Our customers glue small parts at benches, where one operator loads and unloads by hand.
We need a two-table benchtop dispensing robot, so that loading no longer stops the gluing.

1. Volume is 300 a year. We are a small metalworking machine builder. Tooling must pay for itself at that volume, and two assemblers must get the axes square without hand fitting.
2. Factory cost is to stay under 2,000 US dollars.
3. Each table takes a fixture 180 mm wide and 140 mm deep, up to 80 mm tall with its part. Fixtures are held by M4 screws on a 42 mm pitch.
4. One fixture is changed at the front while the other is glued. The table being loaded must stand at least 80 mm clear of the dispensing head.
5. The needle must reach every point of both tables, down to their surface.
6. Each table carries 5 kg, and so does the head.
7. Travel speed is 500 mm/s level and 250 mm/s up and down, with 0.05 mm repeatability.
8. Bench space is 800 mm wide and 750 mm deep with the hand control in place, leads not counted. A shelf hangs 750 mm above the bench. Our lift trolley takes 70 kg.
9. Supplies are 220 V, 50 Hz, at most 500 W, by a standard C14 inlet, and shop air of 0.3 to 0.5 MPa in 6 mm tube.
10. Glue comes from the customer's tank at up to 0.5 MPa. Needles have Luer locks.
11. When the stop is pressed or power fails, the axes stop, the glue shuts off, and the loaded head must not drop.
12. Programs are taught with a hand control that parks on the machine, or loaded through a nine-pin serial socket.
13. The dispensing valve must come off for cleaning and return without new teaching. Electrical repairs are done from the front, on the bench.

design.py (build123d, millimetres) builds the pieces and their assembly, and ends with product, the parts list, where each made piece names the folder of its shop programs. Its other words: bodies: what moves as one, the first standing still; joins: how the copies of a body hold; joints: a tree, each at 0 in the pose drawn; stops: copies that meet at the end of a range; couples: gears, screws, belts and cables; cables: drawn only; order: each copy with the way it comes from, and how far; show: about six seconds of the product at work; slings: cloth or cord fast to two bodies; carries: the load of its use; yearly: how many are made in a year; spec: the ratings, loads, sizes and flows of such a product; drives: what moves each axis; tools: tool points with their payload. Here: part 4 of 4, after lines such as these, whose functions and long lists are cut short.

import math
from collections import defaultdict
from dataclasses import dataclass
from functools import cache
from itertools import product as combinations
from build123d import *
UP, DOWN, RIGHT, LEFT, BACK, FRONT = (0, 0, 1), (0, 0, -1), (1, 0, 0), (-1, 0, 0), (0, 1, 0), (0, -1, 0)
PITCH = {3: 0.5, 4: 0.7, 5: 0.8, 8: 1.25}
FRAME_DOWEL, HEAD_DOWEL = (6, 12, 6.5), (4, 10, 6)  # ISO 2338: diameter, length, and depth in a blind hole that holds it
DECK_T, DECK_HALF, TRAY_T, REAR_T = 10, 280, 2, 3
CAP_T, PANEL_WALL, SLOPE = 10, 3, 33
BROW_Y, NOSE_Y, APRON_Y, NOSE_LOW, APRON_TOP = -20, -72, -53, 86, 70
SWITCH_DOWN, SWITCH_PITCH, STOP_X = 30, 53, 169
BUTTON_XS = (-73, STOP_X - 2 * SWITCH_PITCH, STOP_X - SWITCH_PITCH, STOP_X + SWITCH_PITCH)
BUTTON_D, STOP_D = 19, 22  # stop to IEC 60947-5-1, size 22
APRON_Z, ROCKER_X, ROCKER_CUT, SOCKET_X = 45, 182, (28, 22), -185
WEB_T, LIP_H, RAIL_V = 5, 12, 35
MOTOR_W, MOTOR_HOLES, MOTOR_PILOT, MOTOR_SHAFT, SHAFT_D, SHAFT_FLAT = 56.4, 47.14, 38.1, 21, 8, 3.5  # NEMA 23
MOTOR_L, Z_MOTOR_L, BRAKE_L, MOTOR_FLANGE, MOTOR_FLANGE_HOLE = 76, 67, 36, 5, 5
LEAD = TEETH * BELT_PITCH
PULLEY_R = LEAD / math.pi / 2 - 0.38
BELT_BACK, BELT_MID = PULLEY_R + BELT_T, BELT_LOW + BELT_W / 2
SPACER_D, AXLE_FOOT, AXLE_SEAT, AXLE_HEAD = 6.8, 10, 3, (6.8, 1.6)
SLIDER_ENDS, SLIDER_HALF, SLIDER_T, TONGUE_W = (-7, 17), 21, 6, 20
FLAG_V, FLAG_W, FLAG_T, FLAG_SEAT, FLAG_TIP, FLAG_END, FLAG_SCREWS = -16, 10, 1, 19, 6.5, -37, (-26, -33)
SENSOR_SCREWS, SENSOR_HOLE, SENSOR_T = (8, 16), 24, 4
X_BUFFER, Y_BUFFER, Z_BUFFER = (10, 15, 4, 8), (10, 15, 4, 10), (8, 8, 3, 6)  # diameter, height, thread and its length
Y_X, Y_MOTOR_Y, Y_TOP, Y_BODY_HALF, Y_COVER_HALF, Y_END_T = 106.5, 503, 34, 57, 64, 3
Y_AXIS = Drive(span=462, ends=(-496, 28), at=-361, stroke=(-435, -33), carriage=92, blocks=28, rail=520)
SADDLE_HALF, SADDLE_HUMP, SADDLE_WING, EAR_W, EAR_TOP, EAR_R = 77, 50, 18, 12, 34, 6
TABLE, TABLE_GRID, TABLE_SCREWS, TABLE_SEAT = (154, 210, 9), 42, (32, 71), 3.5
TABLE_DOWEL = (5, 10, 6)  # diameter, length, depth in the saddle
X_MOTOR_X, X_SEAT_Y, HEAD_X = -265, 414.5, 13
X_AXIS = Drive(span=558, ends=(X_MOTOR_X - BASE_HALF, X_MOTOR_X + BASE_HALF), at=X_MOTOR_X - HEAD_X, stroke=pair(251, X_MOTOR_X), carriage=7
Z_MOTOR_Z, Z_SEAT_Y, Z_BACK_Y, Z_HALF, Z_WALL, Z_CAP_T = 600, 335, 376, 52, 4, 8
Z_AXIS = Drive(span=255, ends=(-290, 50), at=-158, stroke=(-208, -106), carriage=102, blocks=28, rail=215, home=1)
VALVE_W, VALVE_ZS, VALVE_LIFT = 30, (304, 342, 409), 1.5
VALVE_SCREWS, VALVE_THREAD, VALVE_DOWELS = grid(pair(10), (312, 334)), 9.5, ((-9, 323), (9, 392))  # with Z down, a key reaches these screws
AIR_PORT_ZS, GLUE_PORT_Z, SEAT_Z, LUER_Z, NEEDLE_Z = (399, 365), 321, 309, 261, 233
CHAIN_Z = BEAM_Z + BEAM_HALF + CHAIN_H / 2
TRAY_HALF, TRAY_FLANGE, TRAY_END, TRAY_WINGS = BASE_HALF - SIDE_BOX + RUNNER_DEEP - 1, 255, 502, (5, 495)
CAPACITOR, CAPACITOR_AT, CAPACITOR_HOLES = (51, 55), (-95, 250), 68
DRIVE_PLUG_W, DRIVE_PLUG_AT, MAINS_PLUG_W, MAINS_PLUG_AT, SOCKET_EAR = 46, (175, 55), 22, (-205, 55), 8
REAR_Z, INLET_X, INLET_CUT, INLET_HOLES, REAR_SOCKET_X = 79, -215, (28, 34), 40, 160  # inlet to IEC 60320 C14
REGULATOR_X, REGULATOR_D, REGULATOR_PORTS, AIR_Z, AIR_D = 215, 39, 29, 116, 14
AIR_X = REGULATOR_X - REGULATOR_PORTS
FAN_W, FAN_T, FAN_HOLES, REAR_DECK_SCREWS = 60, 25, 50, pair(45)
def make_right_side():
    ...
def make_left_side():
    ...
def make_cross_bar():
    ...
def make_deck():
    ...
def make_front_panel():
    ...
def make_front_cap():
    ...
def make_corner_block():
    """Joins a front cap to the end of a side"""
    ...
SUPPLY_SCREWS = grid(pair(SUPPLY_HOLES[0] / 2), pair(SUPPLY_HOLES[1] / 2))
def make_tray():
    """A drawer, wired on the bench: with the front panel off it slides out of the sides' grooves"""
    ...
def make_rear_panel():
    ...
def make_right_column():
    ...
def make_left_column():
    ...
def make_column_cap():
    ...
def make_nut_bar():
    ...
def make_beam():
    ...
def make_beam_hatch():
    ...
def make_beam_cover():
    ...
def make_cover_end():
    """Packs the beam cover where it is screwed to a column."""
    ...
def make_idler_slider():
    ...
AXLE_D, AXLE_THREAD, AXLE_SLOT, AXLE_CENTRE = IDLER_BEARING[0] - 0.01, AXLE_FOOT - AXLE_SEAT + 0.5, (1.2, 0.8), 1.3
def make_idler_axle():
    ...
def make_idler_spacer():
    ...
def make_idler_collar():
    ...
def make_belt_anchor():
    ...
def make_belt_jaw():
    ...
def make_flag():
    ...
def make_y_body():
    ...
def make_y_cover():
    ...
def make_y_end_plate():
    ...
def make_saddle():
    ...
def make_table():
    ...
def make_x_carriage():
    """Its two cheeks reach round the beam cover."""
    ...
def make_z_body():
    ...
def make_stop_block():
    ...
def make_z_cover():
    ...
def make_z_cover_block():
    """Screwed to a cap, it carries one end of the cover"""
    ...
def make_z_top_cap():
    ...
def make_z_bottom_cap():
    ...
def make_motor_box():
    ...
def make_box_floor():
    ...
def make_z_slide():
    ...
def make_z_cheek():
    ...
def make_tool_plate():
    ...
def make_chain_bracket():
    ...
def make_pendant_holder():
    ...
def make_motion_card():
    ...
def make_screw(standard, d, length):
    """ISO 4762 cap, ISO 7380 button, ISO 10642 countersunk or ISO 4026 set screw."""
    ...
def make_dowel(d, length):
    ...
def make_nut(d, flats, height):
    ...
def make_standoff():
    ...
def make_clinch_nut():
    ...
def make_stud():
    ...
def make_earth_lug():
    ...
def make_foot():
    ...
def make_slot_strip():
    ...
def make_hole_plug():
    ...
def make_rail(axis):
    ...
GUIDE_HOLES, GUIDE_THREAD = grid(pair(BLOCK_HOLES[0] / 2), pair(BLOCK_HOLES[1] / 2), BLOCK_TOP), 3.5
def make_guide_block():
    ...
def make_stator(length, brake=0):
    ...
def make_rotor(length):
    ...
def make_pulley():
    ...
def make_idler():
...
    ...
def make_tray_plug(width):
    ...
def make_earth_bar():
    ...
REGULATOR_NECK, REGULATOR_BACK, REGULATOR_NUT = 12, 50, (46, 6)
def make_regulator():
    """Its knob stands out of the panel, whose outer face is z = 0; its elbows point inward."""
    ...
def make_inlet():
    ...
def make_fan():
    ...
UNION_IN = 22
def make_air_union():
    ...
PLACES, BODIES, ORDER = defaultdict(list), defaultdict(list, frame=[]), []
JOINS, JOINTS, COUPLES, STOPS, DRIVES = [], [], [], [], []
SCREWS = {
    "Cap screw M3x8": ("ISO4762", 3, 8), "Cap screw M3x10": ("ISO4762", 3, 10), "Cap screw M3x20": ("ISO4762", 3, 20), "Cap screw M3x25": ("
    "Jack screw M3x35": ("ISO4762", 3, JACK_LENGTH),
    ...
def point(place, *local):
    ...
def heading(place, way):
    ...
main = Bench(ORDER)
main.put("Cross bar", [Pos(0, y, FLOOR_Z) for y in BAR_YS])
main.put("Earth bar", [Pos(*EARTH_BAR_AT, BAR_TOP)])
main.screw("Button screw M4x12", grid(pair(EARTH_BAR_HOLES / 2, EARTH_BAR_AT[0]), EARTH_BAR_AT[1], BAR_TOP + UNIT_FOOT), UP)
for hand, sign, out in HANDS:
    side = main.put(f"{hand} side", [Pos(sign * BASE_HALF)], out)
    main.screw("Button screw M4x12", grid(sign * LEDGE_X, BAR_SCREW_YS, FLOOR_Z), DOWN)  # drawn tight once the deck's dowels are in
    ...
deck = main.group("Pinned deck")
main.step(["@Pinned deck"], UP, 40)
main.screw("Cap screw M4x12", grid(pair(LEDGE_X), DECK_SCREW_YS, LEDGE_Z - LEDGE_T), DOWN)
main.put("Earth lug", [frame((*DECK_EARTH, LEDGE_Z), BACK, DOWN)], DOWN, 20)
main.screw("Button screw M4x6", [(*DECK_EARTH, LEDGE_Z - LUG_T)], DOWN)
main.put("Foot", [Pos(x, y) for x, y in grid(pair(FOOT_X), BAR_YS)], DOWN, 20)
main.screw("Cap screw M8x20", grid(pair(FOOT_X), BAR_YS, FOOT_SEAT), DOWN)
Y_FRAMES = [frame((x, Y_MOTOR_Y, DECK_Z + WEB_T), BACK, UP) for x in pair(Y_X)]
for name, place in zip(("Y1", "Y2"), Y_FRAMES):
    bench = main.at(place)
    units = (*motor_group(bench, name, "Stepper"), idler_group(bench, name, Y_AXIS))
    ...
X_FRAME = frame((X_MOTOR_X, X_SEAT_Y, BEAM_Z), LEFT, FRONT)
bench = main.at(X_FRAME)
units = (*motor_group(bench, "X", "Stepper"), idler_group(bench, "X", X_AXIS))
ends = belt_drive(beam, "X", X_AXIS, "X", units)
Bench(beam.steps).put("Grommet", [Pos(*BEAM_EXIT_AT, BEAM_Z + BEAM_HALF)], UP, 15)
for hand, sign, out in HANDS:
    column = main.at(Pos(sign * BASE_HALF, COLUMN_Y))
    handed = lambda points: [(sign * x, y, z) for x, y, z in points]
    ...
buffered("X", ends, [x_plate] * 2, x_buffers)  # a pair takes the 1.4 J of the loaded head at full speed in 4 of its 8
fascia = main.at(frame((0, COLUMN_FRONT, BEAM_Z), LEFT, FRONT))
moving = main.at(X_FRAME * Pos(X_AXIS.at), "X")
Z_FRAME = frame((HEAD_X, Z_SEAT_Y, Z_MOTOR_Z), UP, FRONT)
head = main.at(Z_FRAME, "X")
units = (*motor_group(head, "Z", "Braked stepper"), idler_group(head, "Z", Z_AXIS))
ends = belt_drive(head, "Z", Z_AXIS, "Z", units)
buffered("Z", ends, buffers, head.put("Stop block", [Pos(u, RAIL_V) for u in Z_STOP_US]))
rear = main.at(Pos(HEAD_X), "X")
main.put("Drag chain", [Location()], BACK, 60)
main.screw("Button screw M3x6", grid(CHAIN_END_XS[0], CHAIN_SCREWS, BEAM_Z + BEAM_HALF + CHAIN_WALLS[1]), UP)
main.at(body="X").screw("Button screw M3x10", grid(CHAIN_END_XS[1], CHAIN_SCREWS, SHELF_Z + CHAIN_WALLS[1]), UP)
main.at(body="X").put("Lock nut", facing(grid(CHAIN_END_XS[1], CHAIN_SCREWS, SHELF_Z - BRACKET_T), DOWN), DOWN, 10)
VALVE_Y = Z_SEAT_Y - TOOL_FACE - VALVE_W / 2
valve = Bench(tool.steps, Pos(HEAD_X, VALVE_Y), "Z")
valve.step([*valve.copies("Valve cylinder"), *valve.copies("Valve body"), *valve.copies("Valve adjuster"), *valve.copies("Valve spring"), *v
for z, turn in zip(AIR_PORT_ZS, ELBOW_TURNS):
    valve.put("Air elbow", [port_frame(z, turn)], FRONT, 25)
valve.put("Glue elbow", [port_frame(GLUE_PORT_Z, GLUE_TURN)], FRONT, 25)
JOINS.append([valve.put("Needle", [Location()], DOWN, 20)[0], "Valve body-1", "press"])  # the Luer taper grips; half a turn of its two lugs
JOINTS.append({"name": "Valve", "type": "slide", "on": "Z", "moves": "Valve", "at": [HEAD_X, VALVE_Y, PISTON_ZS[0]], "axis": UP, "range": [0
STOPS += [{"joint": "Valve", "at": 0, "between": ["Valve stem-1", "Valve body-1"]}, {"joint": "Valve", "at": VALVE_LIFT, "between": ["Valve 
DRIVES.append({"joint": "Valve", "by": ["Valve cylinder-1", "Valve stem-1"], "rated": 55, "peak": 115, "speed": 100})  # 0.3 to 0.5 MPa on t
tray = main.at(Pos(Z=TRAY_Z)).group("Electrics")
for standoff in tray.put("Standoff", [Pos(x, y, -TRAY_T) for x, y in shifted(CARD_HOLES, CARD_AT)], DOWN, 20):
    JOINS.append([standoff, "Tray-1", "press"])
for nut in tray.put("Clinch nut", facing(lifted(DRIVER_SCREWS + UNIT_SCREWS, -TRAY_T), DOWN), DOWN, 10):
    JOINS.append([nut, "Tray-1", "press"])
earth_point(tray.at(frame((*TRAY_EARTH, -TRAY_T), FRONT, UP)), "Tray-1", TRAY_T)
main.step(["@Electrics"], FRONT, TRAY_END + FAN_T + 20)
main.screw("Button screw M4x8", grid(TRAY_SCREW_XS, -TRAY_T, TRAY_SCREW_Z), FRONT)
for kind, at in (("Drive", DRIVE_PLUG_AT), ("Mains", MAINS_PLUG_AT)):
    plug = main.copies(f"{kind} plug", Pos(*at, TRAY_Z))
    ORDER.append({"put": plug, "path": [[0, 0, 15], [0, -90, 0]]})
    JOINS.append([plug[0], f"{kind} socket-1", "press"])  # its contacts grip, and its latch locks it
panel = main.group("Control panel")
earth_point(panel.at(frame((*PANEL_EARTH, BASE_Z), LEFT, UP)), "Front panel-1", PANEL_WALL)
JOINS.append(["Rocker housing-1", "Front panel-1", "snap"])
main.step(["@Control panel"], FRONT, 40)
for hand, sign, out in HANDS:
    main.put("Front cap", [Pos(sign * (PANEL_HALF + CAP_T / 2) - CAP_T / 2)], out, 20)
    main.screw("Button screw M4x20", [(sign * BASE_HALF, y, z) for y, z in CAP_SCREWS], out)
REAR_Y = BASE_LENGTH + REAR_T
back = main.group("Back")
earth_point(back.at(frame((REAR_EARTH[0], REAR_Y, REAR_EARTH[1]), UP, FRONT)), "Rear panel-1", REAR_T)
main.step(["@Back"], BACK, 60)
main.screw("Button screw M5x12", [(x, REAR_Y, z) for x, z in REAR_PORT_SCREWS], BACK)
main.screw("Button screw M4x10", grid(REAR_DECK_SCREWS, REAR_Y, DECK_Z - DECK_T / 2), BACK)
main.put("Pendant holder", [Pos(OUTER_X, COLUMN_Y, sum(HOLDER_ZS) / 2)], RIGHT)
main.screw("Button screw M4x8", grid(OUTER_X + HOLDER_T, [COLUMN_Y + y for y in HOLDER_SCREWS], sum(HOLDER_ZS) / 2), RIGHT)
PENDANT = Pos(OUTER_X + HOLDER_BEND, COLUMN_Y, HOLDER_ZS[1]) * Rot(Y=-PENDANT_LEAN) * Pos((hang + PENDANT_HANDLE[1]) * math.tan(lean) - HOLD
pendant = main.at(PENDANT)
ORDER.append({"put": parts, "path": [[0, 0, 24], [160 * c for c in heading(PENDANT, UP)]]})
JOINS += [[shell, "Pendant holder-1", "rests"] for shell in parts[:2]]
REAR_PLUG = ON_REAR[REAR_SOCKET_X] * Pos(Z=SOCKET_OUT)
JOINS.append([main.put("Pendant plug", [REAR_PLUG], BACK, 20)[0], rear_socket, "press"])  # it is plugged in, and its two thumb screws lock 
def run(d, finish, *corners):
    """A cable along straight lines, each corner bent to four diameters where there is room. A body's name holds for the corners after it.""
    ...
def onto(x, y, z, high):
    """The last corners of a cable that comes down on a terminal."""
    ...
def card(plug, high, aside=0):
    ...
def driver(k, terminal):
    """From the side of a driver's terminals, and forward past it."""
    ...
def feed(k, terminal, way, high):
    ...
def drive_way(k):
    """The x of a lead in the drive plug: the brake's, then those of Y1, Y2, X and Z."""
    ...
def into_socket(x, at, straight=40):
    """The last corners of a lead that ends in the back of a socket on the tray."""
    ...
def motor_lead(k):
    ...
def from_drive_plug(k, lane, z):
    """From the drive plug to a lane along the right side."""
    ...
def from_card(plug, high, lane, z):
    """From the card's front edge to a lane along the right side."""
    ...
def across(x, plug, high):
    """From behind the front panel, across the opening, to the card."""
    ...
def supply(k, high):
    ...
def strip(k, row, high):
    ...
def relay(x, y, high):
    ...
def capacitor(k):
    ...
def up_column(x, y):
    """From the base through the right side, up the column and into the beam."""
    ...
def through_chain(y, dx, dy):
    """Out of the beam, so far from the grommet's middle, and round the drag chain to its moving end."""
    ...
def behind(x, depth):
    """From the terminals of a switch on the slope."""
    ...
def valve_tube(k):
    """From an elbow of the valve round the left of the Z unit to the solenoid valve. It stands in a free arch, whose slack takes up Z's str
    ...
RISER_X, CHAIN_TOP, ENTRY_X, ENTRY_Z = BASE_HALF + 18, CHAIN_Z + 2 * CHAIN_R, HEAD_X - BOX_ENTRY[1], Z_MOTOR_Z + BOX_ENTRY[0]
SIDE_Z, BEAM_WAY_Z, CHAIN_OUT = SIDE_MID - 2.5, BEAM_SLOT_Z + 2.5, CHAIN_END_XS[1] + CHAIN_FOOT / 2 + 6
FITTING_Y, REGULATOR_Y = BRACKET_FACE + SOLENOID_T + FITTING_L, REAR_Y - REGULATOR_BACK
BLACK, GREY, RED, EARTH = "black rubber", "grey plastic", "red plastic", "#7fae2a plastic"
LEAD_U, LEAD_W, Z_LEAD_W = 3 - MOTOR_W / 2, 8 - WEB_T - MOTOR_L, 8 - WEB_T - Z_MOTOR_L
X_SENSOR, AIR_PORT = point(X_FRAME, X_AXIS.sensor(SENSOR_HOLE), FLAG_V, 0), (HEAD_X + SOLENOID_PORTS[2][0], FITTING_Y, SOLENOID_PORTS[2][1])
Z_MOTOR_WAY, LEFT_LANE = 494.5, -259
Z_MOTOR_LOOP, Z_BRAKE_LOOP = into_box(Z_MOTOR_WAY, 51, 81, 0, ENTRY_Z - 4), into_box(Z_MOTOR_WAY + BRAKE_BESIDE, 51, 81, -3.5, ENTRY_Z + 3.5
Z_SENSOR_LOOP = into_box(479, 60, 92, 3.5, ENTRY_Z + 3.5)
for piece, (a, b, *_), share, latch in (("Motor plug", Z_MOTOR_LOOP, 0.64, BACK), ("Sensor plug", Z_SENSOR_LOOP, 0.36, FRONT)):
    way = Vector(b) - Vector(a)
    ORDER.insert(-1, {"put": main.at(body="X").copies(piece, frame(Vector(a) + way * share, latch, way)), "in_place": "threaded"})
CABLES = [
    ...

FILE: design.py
    run(4, RED, *capacitor(1)[::-1], *onto(-66, CAPACITOR_AT[1] + CAPACITOR_POLES[1], 68, 113), *strip(0, 1, 68)),
    run(4, BLACK, *capacitor(0)[::-1], *supply(3, 113)),
    run(2.5, RED, *supply(8, 76)[::-1], (-98, 180, 76), *card("supply", 76, 2)),
    run(2.5, BLACK, *supply(5, 70)[::-1], (-103, 172, 70), *card("supply", 70, -2)),
    run(3, GREY, *relay(0, -14, 94)[::-1], *card("relay", 94)),
    run(3, RED, *card("rail", 66)[::-1], *strip(1, -1, 66)),
    run(3.5, BLACK, *card("brake", 64)[::-1], (115, 125, 64), *into_socket(drive_way(0), DRIVE_PLUG_AT)),
    *[run(3, colour, *feed(k, terminal, first + k, high)) for k in range(4) for colour, terminal, first, high in ((RED, "plus", 1, 78), (BLACK, "minus", 6, 64))],
    *[run(4, GREY, *driver(k, "signal"), *card(f"driver {k + 1}", 68)) for k in range(4)],
    *[run(6, BLACK, *motor_lead(k)) for k in range(4)],
    # to the Y modules, both panels and the tray's fan
    # the Y motors' leads run close under the deck, so that the fan passes below them when the tray slides out
    *[run(6, BLACK, *from_drive_plug(k + 1, 210 + 7 * k, 118), (210 + 7 * k, 445 + 8 * k, 118), *[point(place, 445 + 8 * k - Y_MOTOR_Y, 0, w) for w in (-25, LEAD_W)], point(place, LEAD_U, 0, LEAD_W)) for k, place in enumerate(Y_FRAMES)],
    *[run(3, BLACK, *[point(place, Y_AXIS.sensor(SENSOR_HOLE), FLAG_V, w) for w in (0, -35)], *card(f"home {k + 1}", 95)) for k, place in enumerate(Y_FRAMES)],
    *[run(3, GREY, *behind(x, BUTTON_BACK), *across(x, f"button {k + 1}", high)) for k, (x, high) in enumerate(zip(BUTTON_XS, (86, 81, 76, 66)))],
    run(4, GREY, *behind(STOP_X, STOP_BACK), *across(STOP_X, "stop", 71)),
    run(4, GREY, (SOCKET_X, APRON_Y + SOCKET_BACK, APRON_Z), (SOCKET_X, -32, APRON_Z), *across(SOCKET_X, "computer", 66)),
    run(4, GREY, *from_card("pendant", 66, 252, 58), (252, 467, 58), (REAR_SOCKET_X, 467, 58), (REAR_SOCKET_X, 510, REAR_Z), (REAR_SOCKET_X, REAR_Y - SOCKET_BACK, REAR_Z)),
    run(3, BLACK, *from_card("fan", 71, 222, 46), (222, 460, 46), (55, 460, 46), (55, TRAY_END + FAN_T / 2, REAR_Z), (FAN_W / 2, TRAY_END + FAN_T / 2, REAR_Z)),
    run(6, "clear", (AIR_X, REAR_Y - UNION_IN, AIR_Z), (AIR_X, REGULATOR_Y - 20, AIR_Z), (AIR_X, REGULATOR_Y - 20, REAR_Z), (AIR_X, REGULATOR_Y, REAR_Z)),
    # to the beam
    run(3, BLACK, *from_card("home 3", 86, 258, SIDE_Z), *up_column(258, 441), (X_SENSOR[0], 441, BEAM_WAY_Z), point(X_FRAME, X_AXIS.sensor(SENSOR_HOLE), FLAG_V, -25), X_SENSOR),
    run(6, BLACK, *from_drive_plug(3, 251, SIDE_Z), *up_column(251, 445.5), (240, 445.5, BEAM_WAY_Z), point(X_FRAME, -90, 0, LEAD_W), point(X_FRAME, LEAD_U, 0, LEAD_W)),
    # through the chain
    run(3.5, BLACK, *from_card("valve", 76, 245, SIDE_Z), *up_column(245, 450), *through_chain(481, 0, -7), (CHAIN_OUT, 481, CHAIN_TOP),
        (HEAD_X + COIL_X + 9, 461, CHAIN_TOP), (HEAD_X + COIL_X + 9, 461, 585)),
    run(3, BLACK, *from_card("home 4", 81, 241, SIDE_Z), *up_column(241, 453.5), *through_chain(485, 5, -5.5), (CHAIN_OUT, 485, CHAIN_TOP), *Z_SENSOR_LOOP,
        (HEAD_X - FLAG_V + 8, 400, 562), point(Z_FRAME, -38, FLAG_V, -20), point(Z_FRAME, Z_AXIS.sensor(SENSOR_HOLE), FLAG_V, -20), point(Z_FRAME, Z_AXIS.sensor(SENSOR_HOLE), FLAG_V, 0)),
    run(3.5, BLACK, *from_drive_plug(0, 237, SIDE_Z), *up_column(237, 457), *through_chain(Z_MOTOR_WAY + BRAKE_BESIDE, -3, -3), *Z_BRAKE_LOOP,
        (HEAD_X, 420, ENTRY_Z + 3.5), (HEAD_X, 420, Z_MOTOR_Z - MOTOR_W / 2 + 0.5)),
    run(6, BLACK, *from_drive_plug(4, 231, SIDE_Z), *up_column(231, 461.5), *through_chain(Z_MOTOR_WAY, 4, -0.8), *Z_MOTOR_LOOP,
        (HEAD_X, Z_SEAT_Y - Z_LEAD_W, ENTRY_Z - 4), point(Z_FRAME, LEAD_U, 0, Z_LEAD_W)),
    run(6, "clear", (REGULATOR_X + REGULATOR_PORTS, REGULATOR_Y, REAR_Z), *up_column(REGULATOR_X + REGULATOR_PORTS, 467.5), (272, 467.5, BEAM_WAY_Z), *through_chain(501.3, 3, 5.4),
        (56, 501.3, CHAIN_TOP), (92, 512, 570), (106, 519, CHAIN_Z), (AIR_PORT[0], 519, CHAIN_Z), (AIR_PORT[0], 510, AIR_PORT[2]), AIR_PORT),
    valve_tube(0),
    valve_tube(1),
    {"d": 7, "finish": "#e0702a plastic", "through": [
        ["frame", point(PENDANT * PENDANT_SOCKET, 0, 0, PLUG_L), heading(PENDANT, DOWN)], ["frame", [370, 440, 115], [0.1, -0.1, -1]], ["frame", [384, 428, 48], [0.3, -0.05, -1]],
        ["frame", [394, 468, 3.5], [-0.1, 1, 0]], ["frame", [350, 580, 3.5], [-0.7, 1, 0]], ["frame", [235, 665, 35], [-1, 0.1, 0.4]], ["frame", point(REAR_PLUG, 0, 0, PLUG_L), FRONT]]},
]

if __name__ == "__main__":
    def placed(piece, part):
        return [place * part for place in PLACES[piece]]

    def screws(piece):
        return placed(piece, make_screw(*SCREWS[piece]))

    assembly = Compound(children=[
        *placed("Right side", make_right_side()),  # Right side
        *placed("Left side", make_left_side()),  # Left side
        *placed("Cross bar", make_cross_bar()),  # Cross bar
        *placed("Deck", make_deck()),  # Deck
        *placed("Front panel", make_front_panel()),  # Front panel
        *placed("Front cap", make_front_cap()),  # Front cap
        *placed("Corner block", make_corner_block()),  # Corner block
        *placed("Tray", make_tray()),  # Tray
        *placed("Rear panel", make_rear_panel()),  # Rear panel
        *placed("Nut bar", make_nut_bar()),  # Nut bar
        *placed("Right column", make_right_column()),  # Right column
        *placed("Left column", make_left_column()),  # Left column
        *placed("Column cap", make_column_cap()),  # Column cap

        *placed("Beam", make_beam()),  # Beam
        *placed("Beam hatch", make_beam_hatch()),  # Beam hatch
        *placed("Beam cover", make_beam_cover()),  # Beam cover
        *placed("Cover end", make_cover_end()),  # Cover end
        *placed("Idler slider", make_idler_slider()),  # Idler slider
        *placed("Idler axle", make_idler_axle()),  # Idler axle
        *placed("Idler spacer", make_idler_spacer()),  # Idler spacer
        *placed("Idler collar", make_idler_collar()),  # Idler collar
        *placed("Belt anchor", make_belt_anchor()),  # Belt anchor
        *placed("Belt jaw", make_belt_jaw()),  # Belt jaw
        *placed("Flag", make_flag()),  # Flag
        *placed("Y body", make_y_body()),  # Y body
        *placed("Y cover", make_y_cover()),  # Y cover
        *placed("Y end plate", make_y_end_plate()),  # Y end plate
        *placed("Saddle", make_saddle()),  # Saddle
        *placed("Table", make_table()),  # Table
        *placed("X carriage", make_x_carriage()),  # X carriage
        *placed("Z body", make_z_body()),  # Z body
        *placed("Stop block", make_stop_block()),  # Stop block
        *placed("Z cover", make_z_cover()),  # Z cover
        *placed("Z cover block", make_z_cover_block()),  # Z cover block
        *placed("Z top cap", make_z_top_cap()),  # Z top cap
        *placed("Z bottom cap", make_z_bottom_cap()),  # Z bottom cap
        *placed("Motor box", make_motor_box()),  # Motor box
        *placed("Box floor", make_box_floor()),  # Box floor
        *placed("Z slide", make_z_slide()),  # Z slide
        *placed("Z cheek", make_z_cheek()),  # Z cheek
        *placed("Tool plate", make_tool_plate()),  # Tool plate
        *placed("Chain bracket", make_chain_bracket()),  # Chain bracket
        *placed("Pendant holder", make_pendant_holder()),  # Pendant holder
        *placed("Motion card", make_motion_card()),  # Motion card
        *placed("Stepper stator", make_stator(MOTOR_L)),  # Stepper stator
        *placed("Stepper rotor", make_rotor(MOTOR_L)),  # Stepper rotor
        *placed("Braked stepper stator", make_stator(Z_MOTOR_L, BRAKE_L)),  # Braked stepper stator
        *placed("Braked stepper rotor", make_rotor(Z_MOTOR_L)),  # Braked stepper rotor
        *placed("Pulley", make_pulley()),  # Pulley
        *placed("Idler", make_idler()),  # Idler
        *placed("Idler bearing inner", make_inner_ring()),  # Idler bearing inner
        *placed("Idler bearing outer", make_outer_ring()),  # Idler bearing outer
        *placed("Y belt", make_belt(Y_AXIS)),  # Y belt
        *placed("X belt", make_belt(X_AXIS)),  # X belt
        *placed("Z belt", make_belt(Z_AXIS)),  # Z belt
        *placed("Y rail", make_rail(Y_AXIS)),  # Y rail
        *placed("X rail", make_rail(X_AXIS)),  # X rail
        *placed("Z rail", make_rail(Z_AXIS)),  # Z rail
        *placed("Guide block", make_guide_block()),  # Guide block
        *placed("Home sensor", make_sensor()),  # Home sensor
        *placed("Y buffer", make_buffer(*Y_BUFFER)),  # Y buffer
        *placed("Z buffer", make_buffer(*Z_BUFFER)),  # Z buffer
        *placed("X buffer", make_buffer(*X_BUFFER)),  # X buffer
        *placed("Buffer post", make_buffer_post()),  # Buffer post
        *placed("Screw sleeve", make_screw_sleeve()),  # Screw sleeve
        *placed("Frame dowel", make_dowel(*FRAME_DOWEL[:2])),  # Frame dowel
        *placed("Table dowel", make_dowel(*TABLE_DOWEL[:2])),  # Table dowel
        *placed("Head dowel", make_dowel(*HEAD_DOWEL[:2])),  # Head dowel
        *placed("Foot", make_foot()),  # Foot
        *placed("Slot strip", make_slot_strip()),  # Slot strip
        *placed("Hole plug", make_hole_plug()),  # Hole plug
        *placed("Drag chain", make_drag_chain()),  # Drag chain
        *placed("Grommet", make_grommet()),  # Grommet
        *placed("Slot liner", make_slot_liner()),  # Slot liner
        *placed("Motor plug", make_inline_plug(6, 3.5)),  # Motor plug
        *placed("Sensor plug", make_inline_plug(3)),  # Sensor plug
        *placed("Valve cylinder", make_valve_cylinder()),  # Valve cylinder
        *placed("Valve body", make_valve_body()),  # Valve body
        *placed("Valve adjuster", make_valve_adjuster()),  # Valve adjuster
        *placed("Valve stem", make_valve_stem()),  # Valve stem
        *placed("Valve spring", make_valve_spring()),  # Valve spring
        *placed("Needle", make_needle()),  # Needle
        *placed("Air elbow", make_air_elbow()),  # Air elbow
        *placed("Glue elbow", make_glue_elbow()),  # Glue elbow
        *placed("Solenoid valve", make_solenoid()),  # Solenoid valve
        *placed("Air regulator", make_regulator()),  # Air regulator
        *placed("Regulator nut", make_nut(REGULATOR_D, *REGULATOR_NUT)),  # Regulator nut
        *placed("Air union", make_air_union()),  # Air union
        *placed("Union nut", make_nut(AIR_D, 17, 4)),  # Union nut
        *placed("Button", make_button()),  # Button
        *placed("Button cap", make_button_cap()),  # Button cap
        *placed("Button nut", make_nut(BUTTON_D, 22, 3)),  # Button nut
        *placed("Stop guard", make_stop_guard()),  # Stop guard
        *placed("Stop head", make_stop_head()),  # Stop head
        *placed("Stop mushroom", make_stop_mushroom()),  # Stop mushroom
        *placed("Stop contacts", make_stop_contacts()),  # Stop contacts
        *placed("Rocker housing", make_rocker_housing()),  # Rocker housing
        *placed("Rocker", make_rocker()),  # Rocker
        *placed("Socket shell", make_socket_shell()),  # Socket shell
        *placed("Socket insert", make_socket_insert()),  # Socket insert
        *placed("Socket screw", make_jack_screw()),  # Socket screw
        *placed("Pendant back", make_pendant_back()),  # Pendant back
        *placed("Pendant front", make_pendant_front()),  # Pendant front
        *placed("Pendant screen", make_pendant_screen()),  # Pendant screen
        *placed("Pendant keys", make_pendant_keys()),  # Pendant keys
        *placed("Pendant lamp", make_pendant_lamp()),  # Pendant lamp
        *placed("Pendant plug", make_pendant_plug()),  # Pendant plug
        *placed("Power supply", make_supply()),  # Power supply
        *placed("Driver", make_driver()),  # Driver
        *placed("Driver terminals", make_driver_terminals()),  # Driver terminals
        *placed("Stop relay", make_relay()),  # Stop relay
        *placed("Terminal strip", make_terminal_strip()),  # Terminal strip
        *placed("Capacitor", make_capacitor()),  # Capacitor
        *placed("Drive socket", make_tray_socket(DRIVE_PLUG_W)),  # Drive socket
        *placed("Drive plug", make_tray_plug(DRIVE_PLUG_W)),  # Drive plug
        *placed("Mains socket", make_tray_socket(MAINS_PLUG_W)),  # Mains socket
        *placed("Mains plug", make_tray_plug(MAINS_PLUG_W)),  # Mains plug
        *placed("Earth bar", make_earth_bar()),  # Earth bar
        *placed("Mains inlet", make_inlet()),  # Mains inlet
        *placed("Fan", make_fan()),  # Fan
        *placed("Standoff", make_standoff()),  # Standoff
        *placed("Earth stud", make_stud()),  # Earth stud
        *placed("Earth lug", make_earth_lug()),  # Earth lug
        *placed("Clinch nut", make_clinch_nut()),  # Clinch nut
        *placed("Nut", make_nut(4, 7, 3.2)),  # Nut
        *placed("Lock nut", make_nut(3, 5.5, 4)),  # Lock nut
        *screws("Cap screw M3x8"),  # Cap screw M3x8
        *screws("Cap screw M3x10"),  # Cap screw M3x10
        *screws("Cap screw M3x20"),  # Cap screw M3x20
        *screws("Cap screw M3x25"),  # Cap screw M3x25
        *screws("Jack screw M3x35"),  # Jack screw M3x35
        *screws("Cap screw M4x10"),  # Cap screw M4x10
        *screws("Cap screw M4x12"),  # Cap screw M4x12
        *screws("Cap screw M4x40"),  # Cap screw M4x40
        *screws("Cap screw M5x12"),  # Cap screw M5x12
        *screws("Cap screw M5x20"),  # Cap screw M5x20
        *screws("Cap screw M8x16"),  # Cap screw M8x16
        *screws("Cap screw M8x20"),  # Cap screw M8x20
        *screws("Button screw M3x6"),  # Button screw M3x6
        *screws("Button screw M3x8"),  # Button screw M3x8
        *screws("Button screw M3x10"),  # Button screw M3x10
        *screws("Button screw M3x12"),  # Button screw M3x12
        *screws("Button screw M4x5"),  # Button screw M4x5
        *screws("Button screw M4x6"),  # Button screw M4x6
        *screws("Button screw M4x8"),  # Button screw M4x8
        *screws("Button screw M4x10"),  # Button screw M4x10
        *screws("Button screw M4x12"),  # Button screw M4x12
        *screws("Button screw M4x20"),  # Button screw M4x20
        *screws("Button screw M4x35"),  # Button screw M4x35
        *screws("Button screw M5x12"),  # Button screw M5x12
        *screws("Countersunk screw M3x12"),  # Countersunk screw M3x12
        *screws("Countersunk screw M3x16"),  # Countersunk screw M3x16
        *screws("Countersunk screw M4x12"),  # Countersunk screw M4x12
        *screws("Set screw M3x4"),  # Set screw M3x4
    ])


def made(folder, material, finish, *threads):
    return {"folder": folder, "material": material, "finish": finish, **({"threads": list(threads)} if threads else {})}


def bought(name, finish, material, grams, *threads, **more):
    return {"bought": name, "finish": finish, "material": material, "grams": grams, **({"threads": list(threads)} if threads else {}), **more}


def thread(male, d, pitch, start, way, length):
    return {"male": male, "d": d, "pitch": pitch, "from": list(start), "to": [s + w * length for s, w in zip(start, way)]}


PROFILE, PLATE, SHEET, STEEL, STAINLESS = "aluminium 6063-T6", "aluminium 6061-T6", "aluminium 5052-H32", "steel DC01", "stainless steel 304"
SATIN, SMOOTH = "#c6c8cc aluminium", "#a9aaa8 aluminium"
GUIDE, BEARING = "MGN12C miniature linear guide, rail with two blocks", "BEARING 685"
STEPPER = "stepper motor NEMA 23, 57 x 76, 2 N m, 3 A, shaft 8 for 250 N radial"
BRAKED = "stepper motor NEMA 23, 57 x 67, 1.8 N m, 3 A, shaft 8 for 250 N radial, with 24 V 5 W spring-applied brake of 2 N m"
VALVE, PENDANT_UNIT = "needle dispensing valve with double-acting air cylinder, bore 20, and closing spring of 25 N", "teach pendant 24 V 2 W with screen, keypad and lead"
BUTTON, STOP, ROCKER = "metal push button 19 mm, 24 V 2 A", "mushroom operator 22 mm for an emergency stop, latching, turn to release", "rocker switch KCD4, two-pole, 250 V 16 A"
SOCKET, DRIVER_UNIT = "D-sub socket DE-9", "stepper driver DM542 with alarm output, 24 V, 4.2 A peak"
NEEDLE_TIP, NEEDLE_GAP = [HEAD_X, VALVE_Y, NEEDLE_Z], 0.5
TABLE_TOPS = [point(place, Y_AXIS.at, 0, EAR_TOP + TABLE[2]) for place in Y_FRAMES]


def bead(table, x):
    """The robot lays a closed bead of glue on a table, about that x."""
    y, side, down = VALVE_Y - TABLE_TOPS[0][1], 55, TABLE_TOPS[0][2] + NEEDLE_GAP - NEEDLE_Z
    corners = [{"X": x - HEAD_X + side}, {table: y + side}, {"X": x - HEAD_X - side}, {table: y - side}]
    return [{"move": {table: y - side, "X": x - HEAD_X - side, "Z": 50}, "seconds": 0.7}, {"move": {"Z": down}, "seconds": 0.5}, {"move": {"Valve": VALVE_LIFT}, "seconds": 0.1},
            *[{"move": corner, "seconds": 0.4, "steady": True} for corner in corners], {"move": {"Valve": 0}, "seconds": 0.1}, {"move": {"Z": 50}, "seconds": 0.5}]


product = {
    "name": "Two-table benchtop dispensing robot",
    "yearly": 300,
    "pieces": {
        "Right side": made("right_side", PROFILE, SATIN),
        "Left side": made("left_side", PROFILE, SATIN),
        "Cross bar": made("cross_bar", PLATE, SMOOTH),
        "Deck": made("deck", PLATE, SATIN),
        "Front panel": made("front_panel", PROFILE, SATIN),
        "Front cap": made("front_cap", PLATE, SMOOTH),
        "Corner block": made("corner_block", PLATE, SMOOTH),
        "Tray": made("tray", "galvanised steel DX51D", "zinc steel"),
        "Rear panel": made("rear_panel", STEEL, "light grey paint"),
        "Nut bar": made("nut_bar", "mild steel S235", "blackened steel"),
        "Right column": made("right_column", PROFILE, SATIN),
        "Left column": made("left_column", PROFILE, SATIN),
        "Column cap": made("column_cap", SHEET, SMOOTH),
        "Beam": made("beam", PROFILE, SATIN),
        "Beam hatch": made("beam_hatch", SHEET, SMOOTH),
        "Beam cover": made("beam_cover", PROFILE, SATIN),
        "Cover end": made("cover_end", PLATE, SMOOTH),
        "Idler slider": made("idler_slider", PLATE, SMOOTH, thread(False, 5, PITCH[5], (0, 0, -AXLE_SEAT), DOWN, WEB_T + SLIDER_T - AXLE_SEAT)),
        "Idler axle": made("idler_axle", "alloy steel 42CrMo4", "blackened steel", thread(True, 5, PITCH[5], (0, 0, -AXLE_FOOT), UP, AXLE_THREAD)),
        "Idler spacer": made("idler_spacer", "brass C360", "brass"),
        "Idler collar": made("idler_collar", "brass C360", "brass"),
        "Belt anchor": made("belt_anchor", PLATE, SMOOTH),
        "Belt jaw": made("belt_jaw", PLATE, SMOOTH),
        "Flag": made("flag", STAINLESS, "stainless steel"),
        "Y body": made("y_body", PROFILE, SATIN),
        "Y cover": made("y_cover", PROFILE, SATIN),
        "Y end plate": made("y_end_plate", SHEET, SMOOTH),
        "Saddle": made("saddle", PLATE, SMOOTH),
        "Table": made("table", PLATE, SMOOTH),
        "X carriage": made("x_carriage", PLATE, SMOOTH),
        "Z body": made("z_body", PROFILE, SATIN),
        "Stop block": made("stop_block", PLATE, SMOOTH),
        "Z cover": made("z_cover", PROFILE, SATIN),
        "Z cover block": made("z_cover_block", PLATE, SMOOTH),
        "Z top cap": made("z_top_cap", PLATE, SMOOTH),
        "Z bottom cap": made("z_bottom_cap", PLATE, SMOOTH),
        "Motor box": made("motor_box", PROFILE, SATIN),
        "Box floor": made("box_floor", SHEET, SMOOTH),
        "Z slide": made("z_slide", PLATE, SATIN),
        "Z cheek": made("z_cheek", PLATE, SATIN),
        "Tool plate": made("tool_plate", PLATE, SMOOTH),
        "Chain bracket": made("chain_bracket", STAINLESS, "stainless steel"),
        "Pendant holder": made("pendant_holder", SHEET, SMOOTH),
        "Motion card": made("motion_card", "FR4", "green plastic"),
        "Stepper stator": bought(STEPPER, "black paint", "steel", 800),
        "Stepper rotor": bought(STEPPER, "steel", "steel", 300),
        "Braked stepper stator": bought(BRAKED, "black paint", "steel", 1080),
        "Braked stepper rotor": bought(BRAKED, "steel", "steel", 265),
        "Pulley": bought("timing pulley HTD 3M, 20 teeth, for belt 15, bore 8", "aluminium", "aluminium", 11, thread(False, 3, 0.5, (-PULLEY_R, 0, BELT_MID), RIGHT, 5.4), thread(False, 3, 0.5, (0, PULLEY_R, BELT_MID), FRONT, 5.4)),
        "Idler": bought("toothed idler HTD 3M, 20 teeth, for belt 15, bored for two bearings", "aluminium", "aluminium", 9),
        "Idler bearing inner": {"bought": BEARING},
        "Idler bearing outer": {"bought": BEARING},
        "Y belt": bought(f"timing belt HTD {2 * Y_AXIS.span + LEAD}-3M-15, steel cord", "black rubber", "TPU", 40),
        "X belt": bought(f"timing belt HTD {2 * X_AXIS.span + LEAD}-3M-15, steel cord", "black rubber", "TPU", 48),
        "Z belt": bought(f"timing belt HTD {2 * Z_AXIS.span + LEAD}-3M-15, steel cord", "black rubber", "TPU", 23),
        "Y rail": bought(GUIDE, "steel", "hardened steel", round(0.65 * Y_AXIS.rail)),
        "X rail": bought(GUIDE, "steel", "hardened steel", round(0.65 * X_AXIS.rail)),
        "Z rail": bought(GUIDE, "steel", "hardened steel", round(0.65 * Z_AXIS.rail)),
        "Guide block": bought(GUIDE, "steel", "hardened steel", 34, *[thread(False, 3, 0.5, p, DOWN, GUIDE_THREAD) for p in GUIDE_HOLES]),
        "Home sensor": bought("slotted photoelectric sensor 24 V, NPN", "black plastic", "PBT-GF30", 4),
        "Y buffer": bought("polyurethane buffer 10 x 15, 90 Shore A, with steel stud M4 x 10", "black rubber", "rubber", 3, thread(True, 4, 0.7, (0, 0, 0), DOWN, Y_BUFFER[3])),
        "Z buffer": bought("polyurethane buffer 8 x 8, 90 Shore A, with steel stud M3 x 6", "black rubber", "rubber", 1, thread(True, 3, 0.5, (0, 0, 0), DOWN, Z_BUFFER[3])),
        "X buffer": bought("polyurethane buffer 10 x 15, 90 Shore A, with steel stud M4 x 8", "black rubber", "rubber", 3, thread(True, 4, 0.7, (0, 0, 0), DOWN, X_BUFFER[3])),
        "Buffer post": bought("round spacer 7 x 20, threaded M4 right through", "nickel", "brass", 4, thread(False, 4, 0.7, (0, 0, 0), UP, POST_L)),
        "Screw sleeve": bought("round spacer 7 x 4.3 x 20", "nickel", "brass", 4),
        "Frame dowel": {"bought": "ISO2338 6x12"},
        "Table dowel": {"bought": "ISO2338 5x10"},
        "Head dowel": {"bought": "ISO2338 4x10"},
        "Foot": bought("rubber foot 40 x 20 with steel washer, for M8", "black rubber", "rubber", 30),
        "Slot strip": bought("cover strip for slot 8", "#b9babd plastic", "PVC", 9, flexible=True),
        "Hole plug": bought("snap-in plug for hole 15", "black plastic", "LDPE", 0.5, flexible=True),
        "Drag chain": bought("drag chain 15 x 32, R 51, with end brackets", "black plastic", "PA6-GF30", 300),
        "Grommet": bought("rubber grommet 25 x 20 for a wall of 5", "black rubber", "rubber", 3),
        "Slot liner": bought("rubber grommet strip for a wall of 6, cut to length", "black rubber", "rubber", 3),
        "Motor plug": bought("latching in-line connector, 6 poles, 7 A", "#e8e0c8 plastic", "PA6", 5),
        "Sensor plug": bought("latching in-line connector, 3 poles, 3 A", "#e8e0c8 plastic", "PA6", 3),
        "Valve cylinder": bought(VALVE, "#c8600e paint", "aluminium", 120, *[thread(False, PORT_D, 0.8, (0, -VALVE_W / 2, z), BACK, 5) for z in AIR_PORT_ZS]),
        "Valve body": bought(VALVE, "stainless steel", STAINLESS, 270, thread(False, 10, 1, (0, -VALVE_W / 2, GLUE_PORT_Z), BACK, 6),
                             *[thread(False, 3, 0.5, p, FRONT, VALVE_THREAD) for p in on_valve_back(VALVE_SCREWS)]),
        "Valve adjuster": bought(VALVE, "stainless steel", STAINLESS, 20),
        "Valve stem": bought(VALVE, "stainless steel", STAINLESS, 30),
        "Valve spring": bought(VALVE, "stainless steel", STAINLESS, 3),
        "Needle": bought("dispensing needle 18 G with Luer lock", "stainless steel", STAINLESS, 1),
        "Air elbow": bought("push-in swivel elbow M5 for tube 4", "black plastic", "PBT-GF30", 6, thread(True, PORT_D, 0.8, (0, 0, 0), DOWN, PORT_DEEP)),
        "Glue elbow": bought("compression elbow M10x1 for tube 6", "brass", "brass", 28, thread(True, 10, 1, (0, 0, 0), DOWN, 6)),
        "Solenoid valve": bought("solenoid valve 5/2, 24 V 3 W, with push-in fittings", "dark grey plastic", "aluminium", 130),
        "Air regulator": bought("panel air regulator 0.05 to 0.85 MPa with a gauge in its knob and push-in elbows", "dark grey paint", "aluminium", 240, thread(True, REGULATOR_D, 1.5, (0, 0, -REAR_T), UP, REGULATOR_NECK)),
        "Regulator nut": bought("panel nut M39x1.5 of the regulator", "black plastic", "acetal (POM)", 5, thread(False, REGULATOR_D, 1.5, (0, 0, 0), UP, REGULATOR_NUT[1])),
        "Air union": bought("bulkhead push-in union M14x1 for tube 6", "nickel", "brass", 22, thread(True, AIR_D, 1, (0, 0, 0), DOWN, 16)),
        "Union nut": bought("nut M14x1 of the bulkhead union", "nickel", "brass", 4, thread(False, AIR_D, 1, (0, 0, 0), UP, 4)),
        "Button": bought(BUTTON, "stainless steel", STAINLESS, 16, thread(True, BUTTON_D, 1, (0, 0, 0), DOWN, 16)),
        "Button cap": bought(BUTTON, "chrome", STAINLESS, 4),
        "Button nut": bought("panel nut M19x1", "nickel", "brass", 3, thread(False, BUTTON_D, 1, (0, 0, 0), UP, 3)),
        "Stop guard": bought("guard collar 56 for a 22 mm stop button", "#e8872a plastic", "PC", 9),
        "Stop head": bought(STOP, "black plastic", "PA6", 14, thread(True, STOP_D, 1, (0, 0, 0), DOWN, 18)),
        "Stop mushroom": bought(STOP, "#c01e2d plastic", "PC", 9),
        "Stop contacts": bought("contact block with collar nut, two break contacts, 24 V 6 A", "dark grey plastic", "PA6", 28, thread(False, STOP_D, 1, (0, 0, -PANEL_WALL), DOWN, 17)),
        "Rocker housing": bought(ROCKER, "black plastic", "PA6", 10),
        "Rocker": bought(ROCKER, "#7a1018 plastic", "PC", 3),
        "Socket shell": bought(SOCKET, "nickel", "steel", 5),
        "Socket insert": bought(SOCKET, "#2a7fb0 plastic", "PBT-GF30", 2),
        "Socket screw": bought("D-sub jack screw M3", "nickel", "brass", 1, thread(True, 3, 0.5, (0, 0, 0), DOWN, 6)),
        "Pendant back": bought(PENDANT_UNIT, "#d9622b plastic", "ABS", 130),
        "Pendant front": bought(PENDANT_UNIT, "#2c2c2e plastic", "ABS", 220),
        "Pendant screen": bought(PENDANT_UNIT, "#55585a plastic", "acrylic", 30),
        "Pendant keys": bought(PENDANT_UNIT, "#cdd6de plastic", "PC", 15),
        "Pendant lamp": bought(PENDANT_UNIT, "#cdd6de plastic", "PC", 0.1),
        "Pendant plug": bought(PENDANT_UNIT, "#e0702a plastic", "PVC", 20),
        "Power supply": bought("enclosed power supply LRS-350-24, 220 V to 24 V 14.6 A", "aluminium", "aluminium", 760, *[thread(False, 4, 0.7, (x, y, 0), UP, SUPPLY_THREAD) for x, y in SUPPLY_SCREWS]),
        "Driver": bought(DRIVER_UNIT, "black paint", "aluminium", 260),
        "Driver terminals": bought(DRIVER_UNIT, "#4fae62 plastic", "PA6", 20),
        "Stop relay": bought("power relay with flange, coil 24 V 2 W, contacts 30 A", "dark grey plastic", "PC", 80),
        "Terminal strip": bought("barrier terminal strip, 10 ways, 25 A, with two bridges", "black plastic", "PA6", 60),
        "Capacitor": bought("electrolytic capacitor 33000 uF 35 V, 51 x 55, with screw terminals and clamp", "#1d2b55 plastic", "aluminium", 170),
        "Drive socket": bought("keyed socket with flange, 18 poles, 7 A", "#e8e0c8 plastic", "PA6", 22),
        "Drive plug": bought("keyed latching plug, 18 poles, 7 A", "#e8e0c8 plastic", "PA6", 15),
        "Mains socket": bought("keyed touch-safe socket with flange, 2 poles and leading earth, 250 V 16 A", "black plastic", "PA6", 12),
        "Mains plug": bought("keyed touch-safe latching plug, 2 poles and leading earth, 250 V 16 A", "black plastic", "PA6", 8),
        "Earth bar": bought("earth bar, 5 ways", "brass", "brass", 45),
        "Mains inlet": bought("mains inlet IEC C14 with filter and fuse 250 V 4 A", "black plastic", "PA6", 55),
        "Fan": bought("fan 60 x 25, 24 V 2 W", "black plastic", "PBT-GF30", 55),
        "Standoff": {"bought": "STANDOFF M3x10"},
        "Earth stud": {"bought": "STUD M4x12"},
        "Earth lug": bought("serrated ring terminal M4", "tin", "copper", 1),
        "Clinch nut": {"bought": "CLINCH M4"},
        "Nut": {"bought": "ISO4032 M4"},
        "Lock nut": {"bought": "ISO10511 M3"},
        **{piece: {"bought": f"{standard} M{d}x{length}", "finish": "blackened steel" if d == 8 else "stainless steel"} for piece, (standard, d, length) in SCREWS.items()},
    },
    "bodies": dict(BODIES),
    "joins": JOINS,
    "joints": JOINTS,
    "couples": COUPLES,
    "stops": STOPS,
    "drives": DRIVES,
    "tools": [{"on": "Tool plate-1", "at": NEEDLE_TIP, "payload_kg": 5}, *[{"on": f"Table-{k + 1}", "at": at, "payload_kg": 5} for k, at in enumerate(TABLE_TOPS)]],
    "slings": [["Drag chain-1", "frame", "X"]],
    "cables": CABLES,
    "order": ORDER,
    "carries": [{"on": ["Table-1"], "newtons": 50}, {"on": ["Table-2"], "newtons": 50}, {"on": ["Tool plate-1"], "newtons": 50}],
    "show": [*bead("Y1", -Y_X), {"move": {"Y1": -60}, "seconds": 0.4}, *bead("Y2", Y_X), {"move": {"Y1": 0, "Y2": 0, "X": 0, "Z": 0}, "seconds": 0.6}],
    "spec": {"grams": 60000, "volts": 220, "watts": 400, "size": [None, None, Z_MOTOR_Z + Z_AXIS.ends[1] + Z_CAP_T],
             "flows": [{"of": "glue", "bar": 5, "in": point(PLACES["Glue elbow"][0], GLUE_LEG - 2, 0, GLUE_OUT), "out": [HEAD_X, VALVE_Y, NEEDLE_Z + 1],
                        "open": {"Valve": VALVE_LIFT}, "shut": {"Valve": 0}, "bore": 0.8}]},
}
